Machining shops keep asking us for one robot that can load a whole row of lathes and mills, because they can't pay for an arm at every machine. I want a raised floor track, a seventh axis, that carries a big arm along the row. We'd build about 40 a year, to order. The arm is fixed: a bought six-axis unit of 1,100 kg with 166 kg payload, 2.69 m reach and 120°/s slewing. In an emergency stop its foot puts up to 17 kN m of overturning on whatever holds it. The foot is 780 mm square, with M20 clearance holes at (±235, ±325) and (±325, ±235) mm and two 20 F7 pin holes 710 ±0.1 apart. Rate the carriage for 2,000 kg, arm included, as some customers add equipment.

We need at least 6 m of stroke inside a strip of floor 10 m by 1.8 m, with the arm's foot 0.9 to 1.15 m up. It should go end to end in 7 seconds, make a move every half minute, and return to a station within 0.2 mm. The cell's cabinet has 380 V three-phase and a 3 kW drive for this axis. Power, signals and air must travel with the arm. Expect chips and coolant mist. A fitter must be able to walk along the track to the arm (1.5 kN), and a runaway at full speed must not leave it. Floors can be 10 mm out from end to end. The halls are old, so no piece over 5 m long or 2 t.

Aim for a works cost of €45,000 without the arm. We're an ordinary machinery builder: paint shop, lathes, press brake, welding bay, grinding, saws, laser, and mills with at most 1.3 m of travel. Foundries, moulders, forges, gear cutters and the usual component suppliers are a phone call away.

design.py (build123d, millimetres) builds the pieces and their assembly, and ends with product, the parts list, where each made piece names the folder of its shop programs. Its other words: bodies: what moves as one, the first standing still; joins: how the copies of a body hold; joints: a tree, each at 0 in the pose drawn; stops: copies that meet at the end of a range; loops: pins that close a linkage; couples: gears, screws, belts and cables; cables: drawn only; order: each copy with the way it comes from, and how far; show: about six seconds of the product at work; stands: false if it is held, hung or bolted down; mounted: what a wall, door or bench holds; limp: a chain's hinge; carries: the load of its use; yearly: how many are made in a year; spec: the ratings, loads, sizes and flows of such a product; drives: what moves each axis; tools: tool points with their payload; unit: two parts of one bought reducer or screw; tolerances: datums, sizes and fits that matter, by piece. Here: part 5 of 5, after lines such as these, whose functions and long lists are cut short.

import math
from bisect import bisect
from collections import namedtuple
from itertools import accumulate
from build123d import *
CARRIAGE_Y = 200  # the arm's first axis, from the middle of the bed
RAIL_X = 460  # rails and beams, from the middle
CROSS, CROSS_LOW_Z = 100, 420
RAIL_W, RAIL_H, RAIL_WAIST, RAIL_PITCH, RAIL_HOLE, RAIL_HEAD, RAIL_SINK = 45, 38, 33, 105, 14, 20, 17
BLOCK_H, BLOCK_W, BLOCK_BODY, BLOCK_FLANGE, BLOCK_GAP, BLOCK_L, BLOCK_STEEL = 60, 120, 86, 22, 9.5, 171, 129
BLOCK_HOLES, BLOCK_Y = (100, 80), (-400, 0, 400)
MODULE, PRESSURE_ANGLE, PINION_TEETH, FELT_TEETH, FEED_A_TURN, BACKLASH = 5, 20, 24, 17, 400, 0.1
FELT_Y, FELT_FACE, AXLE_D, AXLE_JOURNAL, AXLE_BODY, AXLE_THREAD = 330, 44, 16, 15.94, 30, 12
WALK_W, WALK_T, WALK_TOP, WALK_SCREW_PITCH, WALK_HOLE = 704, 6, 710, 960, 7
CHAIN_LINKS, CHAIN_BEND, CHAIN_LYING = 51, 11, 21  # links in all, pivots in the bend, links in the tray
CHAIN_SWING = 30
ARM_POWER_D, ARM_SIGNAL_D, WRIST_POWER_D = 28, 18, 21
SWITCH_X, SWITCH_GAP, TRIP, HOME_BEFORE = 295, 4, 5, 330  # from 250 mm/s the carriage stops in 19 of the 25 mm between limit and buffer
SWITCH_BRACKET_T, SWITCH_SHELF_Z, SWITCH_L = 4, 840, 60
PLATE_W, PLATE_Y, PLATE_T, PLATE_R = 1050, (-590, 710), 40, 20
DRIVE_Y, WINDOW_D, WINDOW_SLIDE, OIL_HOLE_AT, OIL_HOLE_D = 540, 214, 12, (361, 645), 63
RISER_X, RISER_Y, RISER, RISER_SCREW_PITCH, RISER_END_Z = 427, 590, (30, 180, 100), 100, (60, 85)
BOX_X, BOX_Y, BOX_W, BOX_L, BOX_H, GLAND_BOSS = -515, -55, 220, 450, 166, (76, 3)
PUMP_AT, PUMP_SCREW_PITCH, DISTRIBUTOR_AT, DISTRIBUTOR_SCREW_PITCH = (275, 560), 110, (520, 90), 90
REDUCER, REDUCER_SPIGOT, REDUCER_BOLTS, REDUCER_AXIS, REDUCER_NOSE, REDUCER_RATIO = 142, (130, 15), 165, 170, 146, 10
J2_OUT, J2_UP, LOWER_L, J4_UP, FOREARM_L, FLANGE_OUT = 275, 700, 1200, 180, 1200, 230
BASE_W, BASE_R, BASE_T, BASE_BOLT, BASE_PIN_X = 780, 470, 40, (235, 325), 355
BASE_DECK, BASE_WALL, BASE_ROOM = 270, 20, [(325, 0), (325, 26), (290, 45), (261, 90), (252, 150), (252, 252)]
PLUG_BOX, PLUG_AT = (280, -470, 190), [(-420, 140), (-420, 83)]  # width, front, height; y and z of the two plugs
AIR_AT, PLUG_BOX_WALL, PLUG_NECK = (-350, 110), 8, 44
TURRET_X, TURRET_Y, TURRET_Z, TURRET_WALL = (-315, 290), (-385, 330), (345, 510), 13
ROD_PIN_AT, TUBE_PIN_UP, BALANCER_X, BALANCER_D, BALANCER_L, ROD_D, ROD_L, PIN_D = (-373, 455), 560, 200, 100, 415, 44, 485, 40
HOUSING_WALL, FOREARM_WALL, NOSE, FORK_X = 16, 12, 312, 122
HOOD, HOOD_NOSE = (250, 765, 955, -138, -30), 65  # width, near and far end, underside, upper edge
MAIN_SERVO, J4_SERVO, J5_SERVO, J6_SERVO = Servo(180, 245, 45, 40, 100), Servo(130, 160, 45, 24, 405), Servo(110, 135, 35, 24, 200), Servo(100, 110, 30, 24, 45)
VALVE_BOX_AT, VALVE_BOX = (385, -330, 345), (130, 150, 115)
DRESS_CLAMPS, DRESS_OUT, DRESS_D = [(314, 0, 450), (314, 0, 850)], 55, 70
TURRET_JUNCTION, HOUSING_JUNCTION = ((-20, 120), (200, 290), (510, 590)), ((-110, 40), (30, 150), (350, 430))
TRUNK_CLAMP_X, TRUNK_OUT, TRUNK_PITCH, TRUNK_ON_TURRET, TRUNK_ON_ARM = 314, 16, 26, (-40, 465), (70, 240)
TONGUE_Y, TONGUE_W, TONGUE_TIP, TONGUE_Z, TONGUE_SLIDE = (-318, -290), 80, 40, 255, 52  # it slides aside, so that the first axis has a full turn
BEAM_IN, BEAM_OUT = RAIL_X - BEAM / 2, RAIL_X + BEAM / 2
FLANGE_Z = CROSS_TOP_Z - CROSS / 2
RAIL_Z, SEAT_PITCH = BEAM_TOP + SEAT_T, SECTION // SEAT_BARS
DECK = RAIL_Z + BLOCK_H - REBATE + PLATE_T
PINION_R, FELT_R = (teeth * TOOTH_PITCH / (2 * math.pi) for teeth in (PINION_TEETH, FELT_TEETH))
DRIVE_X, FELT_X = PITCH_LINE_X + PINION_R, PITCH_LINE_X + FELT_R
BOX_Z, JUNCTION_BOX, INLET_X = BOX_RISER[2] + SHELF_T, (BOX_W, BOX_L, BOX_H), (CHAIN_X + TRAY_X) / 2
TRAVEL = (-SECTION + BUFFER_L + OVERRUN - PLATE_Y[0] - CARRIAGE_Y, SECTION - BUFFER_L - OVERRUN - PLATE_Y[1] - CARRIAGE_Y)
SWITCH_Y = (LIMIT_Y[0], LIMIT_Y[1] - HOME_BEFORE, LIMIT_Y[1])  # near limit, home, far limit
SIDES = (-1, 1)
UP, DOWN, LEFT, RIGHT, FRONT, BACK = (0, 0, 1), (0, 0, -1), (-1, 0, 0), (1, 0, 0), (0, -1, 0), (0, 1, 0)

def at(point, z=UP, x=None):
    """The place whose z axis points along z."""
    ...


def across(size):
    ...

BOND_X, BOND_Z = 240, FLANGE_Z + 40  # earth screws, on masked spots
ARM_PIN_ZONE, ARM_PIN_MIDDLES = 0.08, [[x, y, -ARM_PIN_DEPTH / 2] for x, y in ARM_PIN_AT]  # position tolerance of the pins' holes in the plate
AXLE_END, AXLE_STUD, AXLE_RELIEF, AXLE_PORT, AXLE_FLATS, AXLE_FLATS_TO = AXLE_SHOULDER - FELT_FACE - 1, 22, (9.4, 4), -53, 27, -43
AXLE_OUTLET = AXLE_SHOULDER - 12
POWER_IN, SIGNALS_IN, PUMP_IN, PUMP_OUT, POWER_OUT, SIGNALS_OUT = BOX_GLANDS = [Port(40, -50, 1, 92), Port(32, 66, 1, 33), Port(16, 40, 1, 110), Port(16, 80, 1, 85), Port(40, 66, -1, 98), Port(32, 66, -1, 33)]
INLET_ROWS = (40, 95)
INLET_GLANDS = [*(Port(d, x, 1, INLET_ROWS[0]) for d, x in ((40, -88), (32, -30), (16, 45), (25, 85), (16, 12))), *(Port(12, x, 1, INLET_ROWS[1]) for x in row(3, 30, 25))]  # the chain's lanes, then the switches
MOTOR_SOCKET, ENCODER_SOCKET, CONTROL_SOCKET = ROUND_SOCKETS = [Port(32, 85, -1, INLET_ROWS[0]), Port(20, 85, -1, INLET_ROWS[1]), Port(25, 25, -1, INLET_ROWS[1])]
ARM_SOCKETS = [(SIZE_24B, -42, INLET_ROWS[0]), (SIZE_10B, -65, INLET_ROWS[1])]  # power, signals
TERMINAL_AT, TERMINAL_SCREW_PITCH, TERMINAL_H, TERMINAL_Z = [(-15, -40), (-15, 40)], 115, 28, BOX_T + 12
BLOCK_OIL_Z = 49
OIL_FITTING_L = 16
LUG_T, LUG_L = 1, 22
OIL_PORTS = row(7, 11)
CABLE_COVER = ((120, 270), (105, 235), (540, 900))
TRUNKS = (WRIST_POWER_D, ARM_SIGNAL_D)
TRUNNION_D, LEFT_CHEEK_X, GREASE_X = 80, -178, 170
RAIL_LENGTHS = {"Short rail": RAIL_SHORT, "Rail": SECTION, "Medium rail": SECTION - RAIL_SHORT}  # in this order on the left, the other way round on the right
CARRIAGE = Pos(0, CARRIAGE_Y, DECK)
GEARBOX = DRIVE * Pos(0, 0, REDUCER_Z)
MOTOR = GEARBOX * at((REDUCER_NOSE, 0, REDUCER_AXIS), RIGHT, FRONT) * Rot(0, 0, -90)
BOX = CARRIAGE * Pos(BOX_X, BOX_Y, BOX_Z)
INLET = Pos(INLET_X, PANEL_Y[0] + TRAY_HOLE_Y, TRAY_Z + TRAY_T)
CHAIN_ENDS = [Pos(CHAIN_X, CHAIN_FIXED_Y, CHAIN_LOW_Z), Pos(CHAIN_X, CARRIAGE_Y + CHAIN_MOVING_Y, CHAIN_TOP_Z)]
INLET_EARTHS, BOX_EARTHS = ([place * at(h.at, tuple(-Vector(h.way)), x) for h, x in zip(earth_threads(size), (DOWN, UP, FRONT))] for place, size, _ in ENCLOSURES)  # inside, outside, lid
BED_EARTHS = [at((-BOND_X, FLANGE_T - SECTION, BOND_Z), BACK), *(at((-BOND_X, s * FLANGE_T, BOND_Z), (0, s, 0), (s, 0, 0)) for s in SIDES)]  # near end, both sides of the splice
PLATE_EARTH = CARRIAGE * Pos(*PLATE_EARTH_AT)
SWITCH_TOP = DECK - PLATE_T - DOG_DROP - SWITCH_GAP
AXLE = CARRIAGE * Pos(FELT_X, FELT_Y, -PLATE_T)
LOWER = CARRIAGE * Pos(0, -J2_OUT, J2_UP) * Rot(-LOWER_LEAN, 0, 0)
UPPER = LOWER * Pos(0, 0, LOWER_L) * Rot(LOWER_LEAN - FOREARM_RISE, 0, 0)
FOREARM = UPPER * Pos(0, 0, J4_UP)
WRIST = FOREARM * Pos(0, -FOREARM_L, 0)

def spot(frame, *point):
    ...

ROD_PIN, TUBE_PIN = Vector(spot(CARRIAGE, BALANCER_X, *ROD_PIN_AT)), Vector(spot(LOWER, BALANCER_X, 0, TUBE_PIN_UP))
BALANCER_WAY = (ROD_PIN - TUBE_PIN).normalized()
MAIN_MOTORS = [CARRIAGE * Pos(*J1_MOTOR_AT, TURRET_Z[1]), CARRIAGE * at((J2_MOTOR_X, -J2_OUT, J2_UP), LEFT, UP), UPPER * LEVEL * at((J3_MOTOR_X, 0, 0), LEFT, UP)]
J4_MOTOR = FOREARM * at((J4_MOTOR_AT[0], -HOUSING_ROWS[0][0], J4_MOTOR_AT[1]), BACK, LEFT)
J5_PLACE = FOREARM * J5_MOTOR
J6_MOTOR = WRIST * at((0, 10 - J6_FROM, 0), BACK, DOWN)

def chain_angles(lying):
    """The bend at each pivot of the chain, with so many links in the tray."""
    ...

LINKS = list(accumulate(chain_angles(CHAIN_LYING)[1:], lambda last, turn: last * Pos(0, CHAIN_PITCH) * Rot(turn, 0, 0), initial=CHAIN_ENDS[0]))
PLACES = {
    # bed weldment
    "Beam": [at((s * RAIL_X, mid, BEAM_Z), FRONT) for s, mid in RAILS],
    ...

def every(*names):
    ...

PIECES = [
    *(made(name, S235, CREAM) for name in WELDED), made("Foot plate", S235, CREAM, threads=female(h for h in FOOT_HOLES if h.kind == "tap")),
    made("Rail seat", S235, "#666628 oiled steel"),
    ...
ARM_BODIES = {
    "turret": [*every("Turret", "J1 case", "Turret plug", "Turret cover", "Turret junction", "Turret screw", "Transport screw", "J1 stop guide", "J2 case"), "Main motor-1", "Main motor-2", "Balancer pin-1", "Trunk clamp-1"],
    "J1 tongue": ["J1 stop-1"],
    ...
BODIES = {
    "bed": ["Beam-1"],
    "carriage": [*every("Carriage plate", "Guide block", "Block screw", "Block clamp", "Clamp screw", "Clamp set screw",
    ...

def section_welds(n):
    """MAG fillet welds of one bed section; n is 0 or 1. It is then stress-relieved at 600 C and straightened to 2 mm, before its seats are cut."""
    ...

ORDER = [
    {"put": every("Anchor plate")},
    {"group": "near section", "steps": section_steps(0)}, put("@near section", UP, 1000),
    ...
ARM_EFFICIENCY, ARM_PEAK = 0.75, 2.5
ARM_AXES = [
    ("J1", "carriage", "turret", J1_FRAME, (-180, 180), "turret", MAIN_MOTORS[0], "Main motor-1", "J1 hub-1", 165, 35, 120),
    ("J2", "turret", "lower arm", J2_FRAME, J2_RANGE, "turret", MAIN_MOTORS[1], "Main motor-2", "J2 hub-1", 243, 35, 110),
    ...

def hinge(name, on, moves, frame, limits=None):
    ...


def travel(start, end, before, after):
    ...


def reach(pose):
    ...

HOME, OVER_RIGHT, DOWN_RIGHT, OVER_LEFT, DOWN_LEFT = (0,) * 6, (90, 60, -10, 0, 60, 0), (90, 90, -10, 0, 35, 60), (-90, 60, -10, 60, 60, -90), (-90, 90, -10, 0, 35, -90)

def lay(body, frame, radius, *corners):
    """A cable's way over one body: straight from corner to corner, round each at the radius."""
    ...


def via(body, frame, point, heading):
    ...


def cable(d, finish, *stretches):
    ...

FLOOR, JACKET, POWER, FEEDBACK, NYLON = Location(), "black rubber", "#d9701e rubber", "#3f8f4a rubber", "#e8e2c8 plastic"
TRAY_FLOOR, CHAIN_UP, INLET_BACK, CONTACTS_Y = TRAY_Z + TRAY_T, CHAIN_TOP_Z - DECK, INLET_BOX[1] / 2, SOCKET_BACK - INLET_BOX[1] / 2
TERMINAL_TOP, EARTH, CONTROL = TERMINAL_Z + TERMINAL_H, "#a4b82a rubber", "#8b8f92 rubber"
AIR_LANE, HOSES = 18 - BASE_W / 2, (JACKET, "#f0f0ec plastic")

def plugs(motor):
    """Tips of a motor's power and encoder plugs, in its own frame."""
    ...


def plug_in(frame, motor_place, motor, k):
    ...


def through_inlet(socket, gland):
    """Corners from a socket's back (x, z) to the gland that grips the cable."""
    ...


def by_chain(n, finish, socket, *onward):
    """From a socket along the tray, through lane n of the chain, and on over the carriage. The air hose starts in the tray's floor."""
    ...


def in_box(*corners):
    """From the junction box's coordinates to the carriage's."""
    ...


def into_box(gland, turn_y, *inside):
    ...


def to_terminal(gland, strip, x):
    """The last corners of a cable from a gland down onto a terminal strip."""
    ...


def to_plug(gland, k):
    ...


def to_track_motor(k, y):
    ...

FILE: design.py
def switch_cable(k):
    """From the control socket over the tray's wall, along the lower cross members, and up past the walkway's edge."""
    gland, y, gap, z = INLET_GLANDS[-1 - k], SWITCH_Y[k], (WALK_W / 2 + BEAM_IN) / 2, CROSS_LOW_Z + CROSS / 2 + 3 + 6 * (k == 1)
    x, cross, up = spot(INLET, gland.x, INLET_BACK + 50 + 15 * k, gland.z)
    return cable(5, "#d8c22a rubber", lay("bed", FLOOR, 16, *through_inlet((CONTROL_SOCKET.x + 6 - 6 * k, CONTROL_SOCKET.z + 5), gland), (x, cross, up), (-BEAM_OUT, cross, up), (-BEAM_IN, cross, z),
                                          (gap, cross, z), (gap, y, z), (gap, y, WALK_TOP + 25), (SWITCH_X, y, WALK_TOP + 45), (SWITCH_X, y, SWITCH_TOP - SWITCH_L - 15)))


def lug_end(place, out=25):
    """An earth lug's barrel, and a corner straight out from it."""
    return [spot(place, 0, LUG_L + y, 3.5) for y in (0, out)]


def to_contact(x, z):
    return [spot(INLET, x, CONTACTS_Y + y, z) for y in (30, 0)]


def bond(body, *corners):
    """Green and yellow wire, 6 mm2."""
    return cable(5, EARTH, lay(body, FLOOR, 16, *corners))


def oil_line(k, *onward):
    """From a metering outlet round the riser, down through the plate, and along its underside."""
    x, back, lane, z = DISTRIBUTOR_AT[0] + OIL_PORTS[k], RISER_Y + RISER[1] / 2 + 12 + 5 * k, OIL_HOLE_AT[0] + 4.6 * (3 - k), DISTRIBUTOR_AT[1] - 8
    return cable(4, NYLON, lay("carriage", CARRIAGE, 13, (x, RISER_Y - RISER[1] / 2 + 32, z), (x, back, z), (lane, back, z), (lane, OIL_HOLE_AT[1], z), (lane, OIL_HOLE_AT[1], onward[0][2]), (lane, *onward[0][1:]), *onward))


def to_block(s, y):
    face, z = -1 if y > 0 else 1, RAIL_Z + BLOCK_OIL_Z - DECK
    return (s * RAIL_X, y + face * (BLOCK_L / 2 + 55), z), (s * RAIL_X, y + face * (BLOCK_L / 2 + 12), z)


def base_trunk(k, d):
    """Up through the first axis' hollow reducer, where it twists."""
    (y, z), x, top = PLUG_AT[k], TRUNK_PITCH * k - 4, TURRET_JUNCTION[2][1] - 20
    return cable(d, JACKET, lay("carriage", CARRIAGE, 3.2 * d, (15 - PLUG_BOX[0] / 2, y, z), (x, y, z), (x, 0, z), (x, 0, BASE_DECK - 20)),
                 lay("turret", CARRIAGE, 3.2 * d, (x, 22, TURRET_Z[1] - 80), (x, 70, top), (x, TURRET_JUNCTION[1][0], top)))


def arm_trunk(k, d):
    """Between its two clamps it crosses the second axis itself, so that its way keeps its length. It goes on under the lower arm's cover,
    and behind the third axis in a loop that reaches round the folded elbow."""
    x, (_, wall), (front, _), (low, _), r = BALANCER_X + 15 - 30 * k, *TURRET_JUNCTION, 3.2 * d
    out, lane, z, cover = TRUNK_CLAMP_X + TRUNK_OUT, across(TRUNK_PITCH)[k], sum(HOUSING_JUNCTION[2]) / 2, CABLE_COVER[1][1] - 45
    (y0, z0), (y1, z1), y, inlet = TRUNK_ON_TURRET, TRUNK_ON_ARM, front + 30, 75 + 30 * k
    return cable(d, JACKET, lay("turret", CARRIAGE, r, (wall, y, low + 35 + lane), (out, y, low + 35 + lane), (out, y0 + 60, z0 + lane), (out, y0 - 15, z0 + lane)),
                 via("turret", LOWER, (out, 1.5 * lane, 0.7 * lane), (0, -0.6, 1)),
                 lay("lower arm", LOWER, r, (out, y1 + lane, z1 - 15), (out, y1 + lane, z1 + 75 - 25 * k), (out, cover + 5, z1 + 145 - 40 * k), (x, cover, CABLE_COVER[2][0] - 55 - 30 * k), (x, cover, CABLE_COVER[2][1] + 20)),
                 via("lower arm", LOWER, (x, 230, LOWER_L), (0, 0.3, 1)), via("arm housing", UPPER, (x, 470, z - 60), UP), via("arm housing", UPPER, (x, 350, z + 40), (0, -1, -0.2)),
                 lay("arm housing", UPPER, r, (x, 200, z), (x, inlet, z), (HOUSING_JUNCTION[0][1], inlet, z)))


def through_j4(x, up):
    """From the housing's junction down to the fourth axis, and through its hollow reducer, where it twists."""
    y = sum(HOUSING_JUNCTION[1]) / 2 - up
    return lay("arm housing", UPPER, 75 - up, (x, y, HOUSING_JUNCTION[2][0]), (x, y, J4_UP + up), (x, -100, J4_UP + up))


def motor_leads(k, main, wrist):
    """The power (k = 0) or the encoder lead (k = 1) of each of the arm's motors; main and wrist are their diameters."""
    (left, _), (_, back), (low, top) = TURRET_JUNCTION
    (side, _), (_, rear), (floor, roof) = HOUSING_JUNCTION
    j1, j2 = (plug_in(CARRIAGE, MAIN_MOTORS[n], MAIN_SERVO, k) for n in (0, 1))
    j3, j4, j5, j6 = plug_in(UPPER, MAIN_MOTORS[2], MAIN_SERVO, k), plug_in(UPPER, J4_MOTOR, J4_SERVO, k), plug_in(FOREARM, J5_PLACE, J5_SERVO, k), plug_in(WRIST, J6_MOTOR, J6_SERVO, k)
    behind_j3, up, wide, r = spot(UPPER.inverse() * MAIN_MOTORS[2], *(Vector(plugs(MAIN_SERVO)[k]) + Vector(0, 60, 0))), 6 - 12 * k, 3.2 * main, 3.2 * wrist
    return [
        cable(main, JACKET, lay("turret", CARRIAGE, wide, (left + 30 + 25 * k, back - 15, top), (left + 30 + 25 * k, back + 10, j1[2]), (j1[0], back + 20, j1[2]), j1)),
        cable(main, JACKET, lay("turret", CARRIAGE, wide, (left, back - 30 + 18 * k, low + 15), (-255 - 15 * k, back - 30 + 18 * k, low + 15), (-310 - 20 * k, 70, low + 15), (j2[0], j2[1] + 70, j2[2]), j2)),
        cable(main, JACKET, lay("arm housing", UPPER, wide, (side, rear - 30, floor + 25 + 25 * k), (-195 - 16 * k, rear - 30, floor + 25 + 25 * k), (-210 - 16 * k, rear + 20, J4_UP), behind_j3, j3)),
        cable(wrist, JACKET, lay("arm housing", UPPER, r, (j4[0], rear, roof - 40 + 25 * k), (j4[0], j4[1], roof - 40 + 25 * k), j4)),
        cable(wrist, JACKET, through_j4(7, up), lay("forearm", FOREARM, r, (7, -460, up), (7, -480, up), (j5[0], -560, up), (j5[0], -700, j5[2]), (j5[0], j5[1], j5[2] - 1.5 * r), j5)),
        cable(wrist, JACKET, through_j4(-7, up), lay("forearm", FOREARM, r, (-7, -460, up), (-7, -600, up), (-85, -826, up), (-150, -875, up), (-150, 8 * k - FOREARM_L, up), (-116, 8 * k - FOREARM_L, up)),
              via("wrist", WRIST, j6, RIGHT)),
    ]


def tool_hose(k):
    """From the forearm's hood round the guide's finger to the middle of the flange."""
    tip, z, share = -FOREARM_L - 205 - 15 * k, 25 * k - 45, 0.3 + 0.4 * k
    start = (20 * k - 30, -HOOD[2] - share * HOOD_NOSE, HOOD[3] + share * (HOOD[4] - HOOD[3]))
    return cable(16, HOSES[1], via("forearm", FOREARM, start, (-0.4, -1, -0.5)), via("forearm", FOREARM, (-140, tip + 170, z - 85), (-0.5, -1, 0.2)),
                 via("forearm", FOREARM, (-190, tip - 35, z), (0.7, -0.6, 0.3)), via("tool flange", WRIST, (0, 10 - FLANGE_OUT, z + 32), (1, 0.7, 0)))


def valve_hose(k):
    """From the valve box in a bow back to the junction; both are on the arm housing."""
    (x, y, z), (_, d, _), top = VALVE_BOX_AT, VALVE_BOX, HOUSING_JUNCTION[2][1] - 20
    return cable(16, HOSES[k], via("arm housing", UPPER, (x + 25 - 50 * k, y - d / 2 - 20, z), FRONT), via("arm housing", UPPER, (x - 130, y - 240 + 60 * k, z + 35), (-1, 0, 0.2)),
                 *(via("arm housing", UPPER, point, heading) for point, heading in (((60 + 30 * k, -NOSE, top), (-0.4, 1, 0)), ((25 * k, HOUSING_JUNCTION[1][0], top), BACK))))


def forearm_hose(k):
    """On from the junction along the fourth axis, to the hood."""
    x, up, end = 9 - 18 * k, 22, (95 - 20 * k, -HOOD[1], HOOD[4] - 15 - 10 * k)
    return cable(16, HOSES[k], through_j4(x, up), lay("forearm", FOREARM, 52, (x, -460, up), (x, -490, up), (end[0] - 5, -600, up + 20), (end[0], -710, end[2]), end))


# The cabinet is left out: it holds the isolator, a 63 A breaker, the seven drives (25 kW of motors) and a fuse for each low-voltage rail.
# Its two-channel stop relay takes the torque off all drives and drops the brakes. Its five cables plug into the inlet box; no two sockets are of one size.
# 380 V, a drive for each arm motor -> arm power socket -> chain (9 x 4 + 9 x 1.5 + 12 x 0.5 mm2 and earth, screened) -> terminal strip 1 (19 of 24 poles) -> base plug 1 -> trunks -> leads
#     J1 to J3: 15 A each, 37 A at peak, on 4 mm2 and 40 A contacts; J4 to J6: 5.5 A at most, 14 A at peak, on 1.5 mm2 and 16 A contacts
# 24 V 1 A each, six brake outputs -> arm power socket -> chain -> terminal strip 2 (12 poles) -> base plug 1 -> trunks -> a pair in each motor's lead
# 5 V 2 A, arm's drives -> arm signal socket -> chain (16 screened pairs, unbroken through the junction box) -> base plug 2 -> trunks -> J1 to J6 encoders
# 24 V 1 A, PLC outputs -> two pairs of that cable -> turret junction -> dress cable -> valves
# 380 V 3 phases 8 A, 24 A at peak, track's drive -> power socket (M32) -> chain -> track motor, 4 x 4 mm2 with earth, and its brake, 24 V 1 A
# 5 V 0.3 A, track's drive -> encoder socket (M20) -> chain -> track encoder
# 24 V 2 A, PLC output and input -> signal socket (M25, 4 contacts) -> chain -> terminal strip 2 (4 poles) -> oil pump and its level switch
# 24 V 0.1 A, safety inputs -> signal socket (12 contacts) -> near limit, home and far limit switches
# Earth -> both power sockets -> inlet box -> its lid, and the near section -> across the splice; the trays by their toothed screws
# Earth -> terminal strip 1 -> the arm, and the junction box -> its lid, and the carriage plate
# Air, 6 bar -> air socket -> chain -> air fitting on the base -> turret junction -> dress cable -> valve box -> housing junction -> hollow fourth axis -> hood -> flange
# A cable is one line: its cores fan out to their terminals, and the hoses run on inside the dress cable and the hood
CABLES = [
    by_chain(0, JACKET, ARM_SOCKETS[0][1:], *into_box(POWER_IN, 270, *to_terminal(POWER_IN, 0, POWER_IN.x))),
    by_chain(1, JACKET, ARM_SOCKETS[1][1:], *into_box(SIGNALS_IN, 290), *to_plug(SIGNALS_OUT, 1)),
    by_chain(2, FEEDBACK, (ENCODER_SOCKET.x, ENCODER_SOCKET.z), *to_track_motor(1, 362)),
    by_chain(3, POWER, (MOTOR_SOCKET.x, MOTOR_SOCKET.z), *to_track_motor(0, 382)),
    by_chain(4, CONTROL, (CONTROL_SOCKET.x, CONTROL_SOCKET.z - 5), *into_box(PUMP_IN, 305, *to_terminal(PUMP_IN, 1, 25))),
    by_chain(5, JACKET, None, (None, 535, CHAIN_UP), (None, 470, 190), (-560, 420, 190), (AIR_LANE, 290, 190), (AIR_LANE, 150, BASE_T + 7), (AIR_LANE, -230, BASE_T + 7), (AIR_LANE + 30, *AIR_AT), (-PLUG_BOX[0] / 2 - 45, *AIR_AT)),
    cable(ARM_POWER_D, JACKET, lay("carriage", CARRIAGE, 3.2 * ARM_POWER_D, *in_box(*to_terminal(POWER_OUT, 0, 37)[::-1]), *to_plug(POWER_OUT, 0))),
    cable(10, JACKET, lay("carriage", CARRIAGE, 32, (PLUG_BOX_WALL - PLUG_BOX[0] / 2, *AIR_AT), (42, *AIR_AT), (42, 0, AIR_AT[1]), (42, 0, BASE_DECK - 20)),
          lay("turret", CARRIAGE, 32, (42, 26, TURRET_Z[1] - 70), (42, 66, TURRET_Z[1] + 30), (50, TURRET_JUNCTION[1][0], TURRET_Z[1] + 30))),
    # brake cores, from the arm's power cable to strip 2 and back
    cable(8, JACKET, lay("carriage", BOX, 26, (POWER_IN.x - 19, -30, TERMINAL_TOP), (POWER_IN.x - 19, 0, TERMINAL_TOP + 25), (POWER_IN.x - 19, 35, TERMINAL_TOP))),
    bond("bed", *lug_end(INLET_EARTHS[0]), *to_contact(MOTOR_SOCKET.x + 11, MOTOR_SOCKET.z)),
    bond("bed", *to_contact(MOTOR_SOCKET.x - 11, MOTOR_SOCKET.z)[::-1], *to_contact(ARM_SOCKETS[0][1] + 50, INLET_ROWS[0])),
    bond("bed", *lug_end(INLET_EARTHS[2], 20), spot(INLET, 45, CONTACTS_Y + 50, 60), *to_contact(MOTOR_SOCKET.x, MOTOR_SOCKET.z + 11)),
    *(bond("carriage", *lug_end(BOX_EARTHS[k]), spot(BOX, x, TERMINAL_AT[0][1], 100), spot(BOX, x, TERMINAL_AT[0][1], TERMINAL_TOP)) for k, x in ((0, 2), (2, -9))),
    bond("bed", *lug_end(INLET_EARTHS[1]), (-BOND_X, INLET.position.Y, FLANGE_Z - 30), *lug_end(BED_EARTHS[0], 48)[::-1]),
    bond("bed", *lug_end(BED_EARTHS[1], 48), *lug_end(BED_EARTHS[2], 48)[::-1]),
    bond("carriage", *lug_end(BOX_EARTHS[1]), *lug_end(PLATE_EARTH)[::-1]),
    *(switch_cable(k) for k in range(len(SWITCH_Y))),
    cable(9, CONTROL, lay("carriage", CARRIAGE, 29, *in_box(*to_terminal(PUMP_OUT, 1, 48)[::-1]), (BOX_X + PUMP_OUT.x, 335, BOX_Z + PUMP_OUT.z), (PUMP_AT[0] - 40, 335, 130), (PUMP_AT[0], 440, 60), (PUMP_AT[0], PUMP_AT[1] - 42, 60))),
    cable(6, NYLON, lay("carriage", CARRIAGE, 20, (PUMP_AT[0] + 50, RISER_Y - 10, 60), (RISER_X - 55, RISER_Y - 10, 60), (RISER_X - 55, RISER_Y, 130), (DISTRIBUTOR_AT[0], RISER_Y, 130),
                        (DISTRIBUTOR_AT[0], RISER_Y - 20, DISTRIBUTOR_AT[1] + 10), (DISTRIBUTOR_AT[0], RISER_Y - RISER[1] / 2 + 32, DISTRIBUTOR_AT[1] + 10))),
    *(oil_line(k, *to_block(s, y)) for k, (s, y) in enumerate([*((1, y) for y in BLOCK_Y[::-1]), *((-1, y) for y in BLOCK_Y)])),
    oil_line(6, (FELT_X + AXLE_FLATS / 2 + OIL_FITTING_L, FELT_Y, AXLE_PORT - PLATE_T)),
    *(base_trunk(k, d) for k, d in enumerate((ARM_POWER_D, ARM_SIGNAL_D))), *(arm_trunk(k, d) for k, d in enumerate(TRUNKS)),
    *motor_leads(0, 14, 10), *motor_leads(1, 6, 6),
    cable(DRESS_D, "#c4c6ca plastic", via("turret", CARRIAGE, (TURRET_JUNCTION[0][1] - 45, TURRET_JUNCTION[1][1], TURRET_Z[1] + 42), BACK), via("turret", CARRIAGE, (250, 470, 545), RIGHT),
          via("turret", CARRIAGE, (430, 280, 520), (0, -1, -0.15)),
          via("turret", CARRIAGE, (400, -140, 470), FRONT), via("lower arm", LOWER, (382, -80, 50), (0, 0.1, 1)),
          *(via("lower arm", LOWER, (x + DRESS_OUT, y, z + end), UP) for x, y, z in DRESS_CLAMPS for end in (-12, 12)),
          via("arm housing", UPPER, (VALVE_BOX_AT[0], -30, VALVE_BOX_AT[2] - VALVE_BOX[2] / 2 - 115), UP)),
    cable(24, JACKET, via("arm housing", UPPER, (VALVE_BOX_AT[0], -20, VALVE_BOX_AT[2] - VALVE_BOX[2] / 2 - 45), UP), via("arm housing", UPPER, (VALVE_BOX_AT[0], VALVE_BOX_AT[1] + VALVE_BOX[1] / 2, VALVE_BOX_AT[2]), FRONT)),
    cable(DRESS_D, "#eef0f2 plastic", via("forearm", FOREARM, (-138, -430, 0), (-1, -1, 0)), via("forearm", FOREARM, (-216, -700, -10), FRONT), via("forearm", FOREARM, (LEFT_CHEEK_X - 36, 60 - FOREARM_L, 0), FRONT)),
    *(hose(k) for hose in (valve_hose, forearm_hose, tool_hose) for k in (0, 1)),
]


def rail_under(point):
    return next(copy for name, length in RAIL_LENGTHS.items() for copy, place in zip(every(name), PLACES[name]) if abs(place.position.X - point.X) < RAIL_W and abs(place.position.Y - point.Y) < length / 2)


product = {
    "name": "Elevated seventh-axis track with a six-axis arm",
    "yearly": 40,
    "pieces": {name: entry for piece in PIECES for name, entry in piece.items()},
    "bodies": BODIES,
    "joins": [*section_welds(0), *section_welds(1),
              *([cap, rail_under(place.position), "press"] for cap, place in zip(every("Rail cap"), PLACES["Rail cap"])),
              ["Grommet-1", "Carriage plate-1", "press"], *(["Locking assembly-1", other, "clamp"] for other in ("Reducer output-1", "Pinion-1")),
              *([pin, "Splice flange-1", "press"] for pin in every("Splice pin")), *([pin, "Carriage plate-1", "press"] for pin in every("Arm pin", "Diamond pin"))],
    "joints": [
        {"name": "track", "type": "slide", "on": "bed", "moves": "carriage", "at": [0, CARRIAGE_Y, RAIL_Z + BLOCK_H], "axis": list(BACK), "range": list(TRAVEL)},
        hinge("pinion", "carriage", "pinion", GEARBOX), hinge("track rotor", "carriage", "track rotor", MOTOR), hinge("felt gear", "carriage", "felt gear", PLACES["Felt gear"][0]),
        *(hinge(a[0], a[1], a[2], a[3], a[4]) for a in ARM_AXES),
        *(hinge(f"{a[0]} rotor", a[5], f"{a[0]} rotor", a[6]) for a in ARM_AXES),
        # the base's dog takes the tongue along from 173 degrees, and the first axis stops hard at 183
        {"name": "J1 tongue", "type": "slide", "on": "turret", "moves": "J1 tongue", "at": spot(CARRIAGE, 0, sum(TONGUE_Y) / 2, TURRET_Z[0] - 8), "axis": list(RIGHT), "range": [-TONGUE_SLIDE, TONGUE_SLIDE]},
        hinge("balancer swing", "lower arm", "balancer tube", at(TUBE_PIN, RIGHT)),
        {"name": "balancer stroke", "type": "slide", "on": "balancer tube", "moves": "balancer rod", "at": list(ROD_PIN), "axis": list(BALANCER_WAY), "range": [-250, 30]},
        *({**hinge(f"pivot {k}", f"link {k}" if k else "bed", f"link {k + 1}", LINKS[k] * at((0, 0, 0), RIGHT), (-CHAIN_SWING * (k > 0) - bent, CHAIN_SWING - bent)), "limp": True}
          for k, bent in enumerate(chain_angles(CHAIN_LYING))),
    ],
    "stops": [{"joint": "J1 tongue", "at": s * TONGUE_SLIDE, "between": ["J1 stop-1", "J1 stop guide-1"]} for s in SIDES],
    "loops": [{"between": ["balancer rod", "turret"], "at": list(ROD_PIN), "axis": list(RIGHT)},
              {"between": [f"link {CHAIN_LINKS}", "carriage"], "at": list(CHAIN_ENDS[1].position), "axis": list(RIGHT)}],
    "couples": [
        {"follows": "pinion", "drive": "track", "ratio": 360 / FEED_A_TURN, "between": ["Pinion-1", "Rack-5"], "unit": True},
        {"follows": "felt gear", "drive": "track", "ratio": math.degrees(1 / FELT_R), "between": ["Felt gear-1", "Rack-4"]},
        {"follows": "track rotor", "drive": "pinion", "ratio": REDUCER_RATIO, "between": ["Reducer input-1", "Reducer output-1"], "unit": True},
        *({"follows": f"{a[0]} rotor", "drive": a[0], "ratio": -a[9], "between": [ARM_BODIES[f"{a[0]} rotor"][0], a[8]], "unit": True} for a in ARM_AXES),
    ],
    # 14.3 N m x 10 x 0.92 / 63.7 mm = 2060 N, three times that at peak; 2000 rpm / 10 x 400 mm = 1333 mm/s
    # With the payload, the gas balancer leaves J2 3.2 of 9.4 kN m at full reach and 6.1 of 8.2 reaching backward, against 6.4 rated.
    # With its centre 250 beyond the flange, J3 holds 4.0 of its 5.3 kN m and J5 820 of its 965 N m.
    "drives": [{"joint": "track", "by": ["Track motor-1", "Track rotor-1"], "rated": 2060, "peak": 6180, "speed": 1333, "brake": True},
               *({"joint": a[0], "by": [a[7], ARM_BODIES[f"{a[0]} rotor"][0]], "rated": round(a[10] * a[9] * ARM_EFFICIENCY),
                  "peak": round(ARM_PEAK * a[10] * a[9] * ARM_EFFICIENCY), "speed": a[11], "brake": True} for a in ARM_AXES)],
    "tools": [{"on": "Tool flange-1", "at": spot(WRIST, 0, -FLANGE_OUT, 0), "payload_kg": 166}],
    # Both holes for the arm's pins are reamed in one set-up. The arm base's own holes are taken to lie within 0.1 of their spacing
    "tolerances": {"Carriage plate": {"datums": [[0, 0, 0], *ARM_PIN_MIDDLES], "features": [{"at": middle, "size": "H7", "position": ARM_PIN_ZONE} for middle in ARM_PIN_MIDDLES]}},
    "cables": CABLES,
    "order": ORDER,
    "show": [*travel(0, -9, HOME, OVER_RIGHT), reach(DOWN_RIGHT), *travel(-9, 10, DOWN_RIGHT, OVER_LEFT), reach(DOWN_LEFT), *travel(10, 0, DOWN_LEFT, HOME)],
    "carries": [{"on": ["Walkway-2"], "newtons": 1500}, {"on": ["Carriage plate-1"], "newtons": 9000}],  # a fitter; what a 2000 kg rating leaves beyond the arm
    "stands": False,
    "mounted": every("Anchor plate", "Anchor"),
    "spec": {"grams": 5400000, "volts": 380, "watts": 3000,
             "flows": [{"of": "oil", "bar": 2, "in": spot(AXLE, AXLE_FLATS / 2 + OIL_FITTING_L - 1, 0, AXLE_PORT), "out": spot(AXLE, AXLE_D / 2 - 1, 0, AXLE_OUTLET), "bore": 2}]},
}
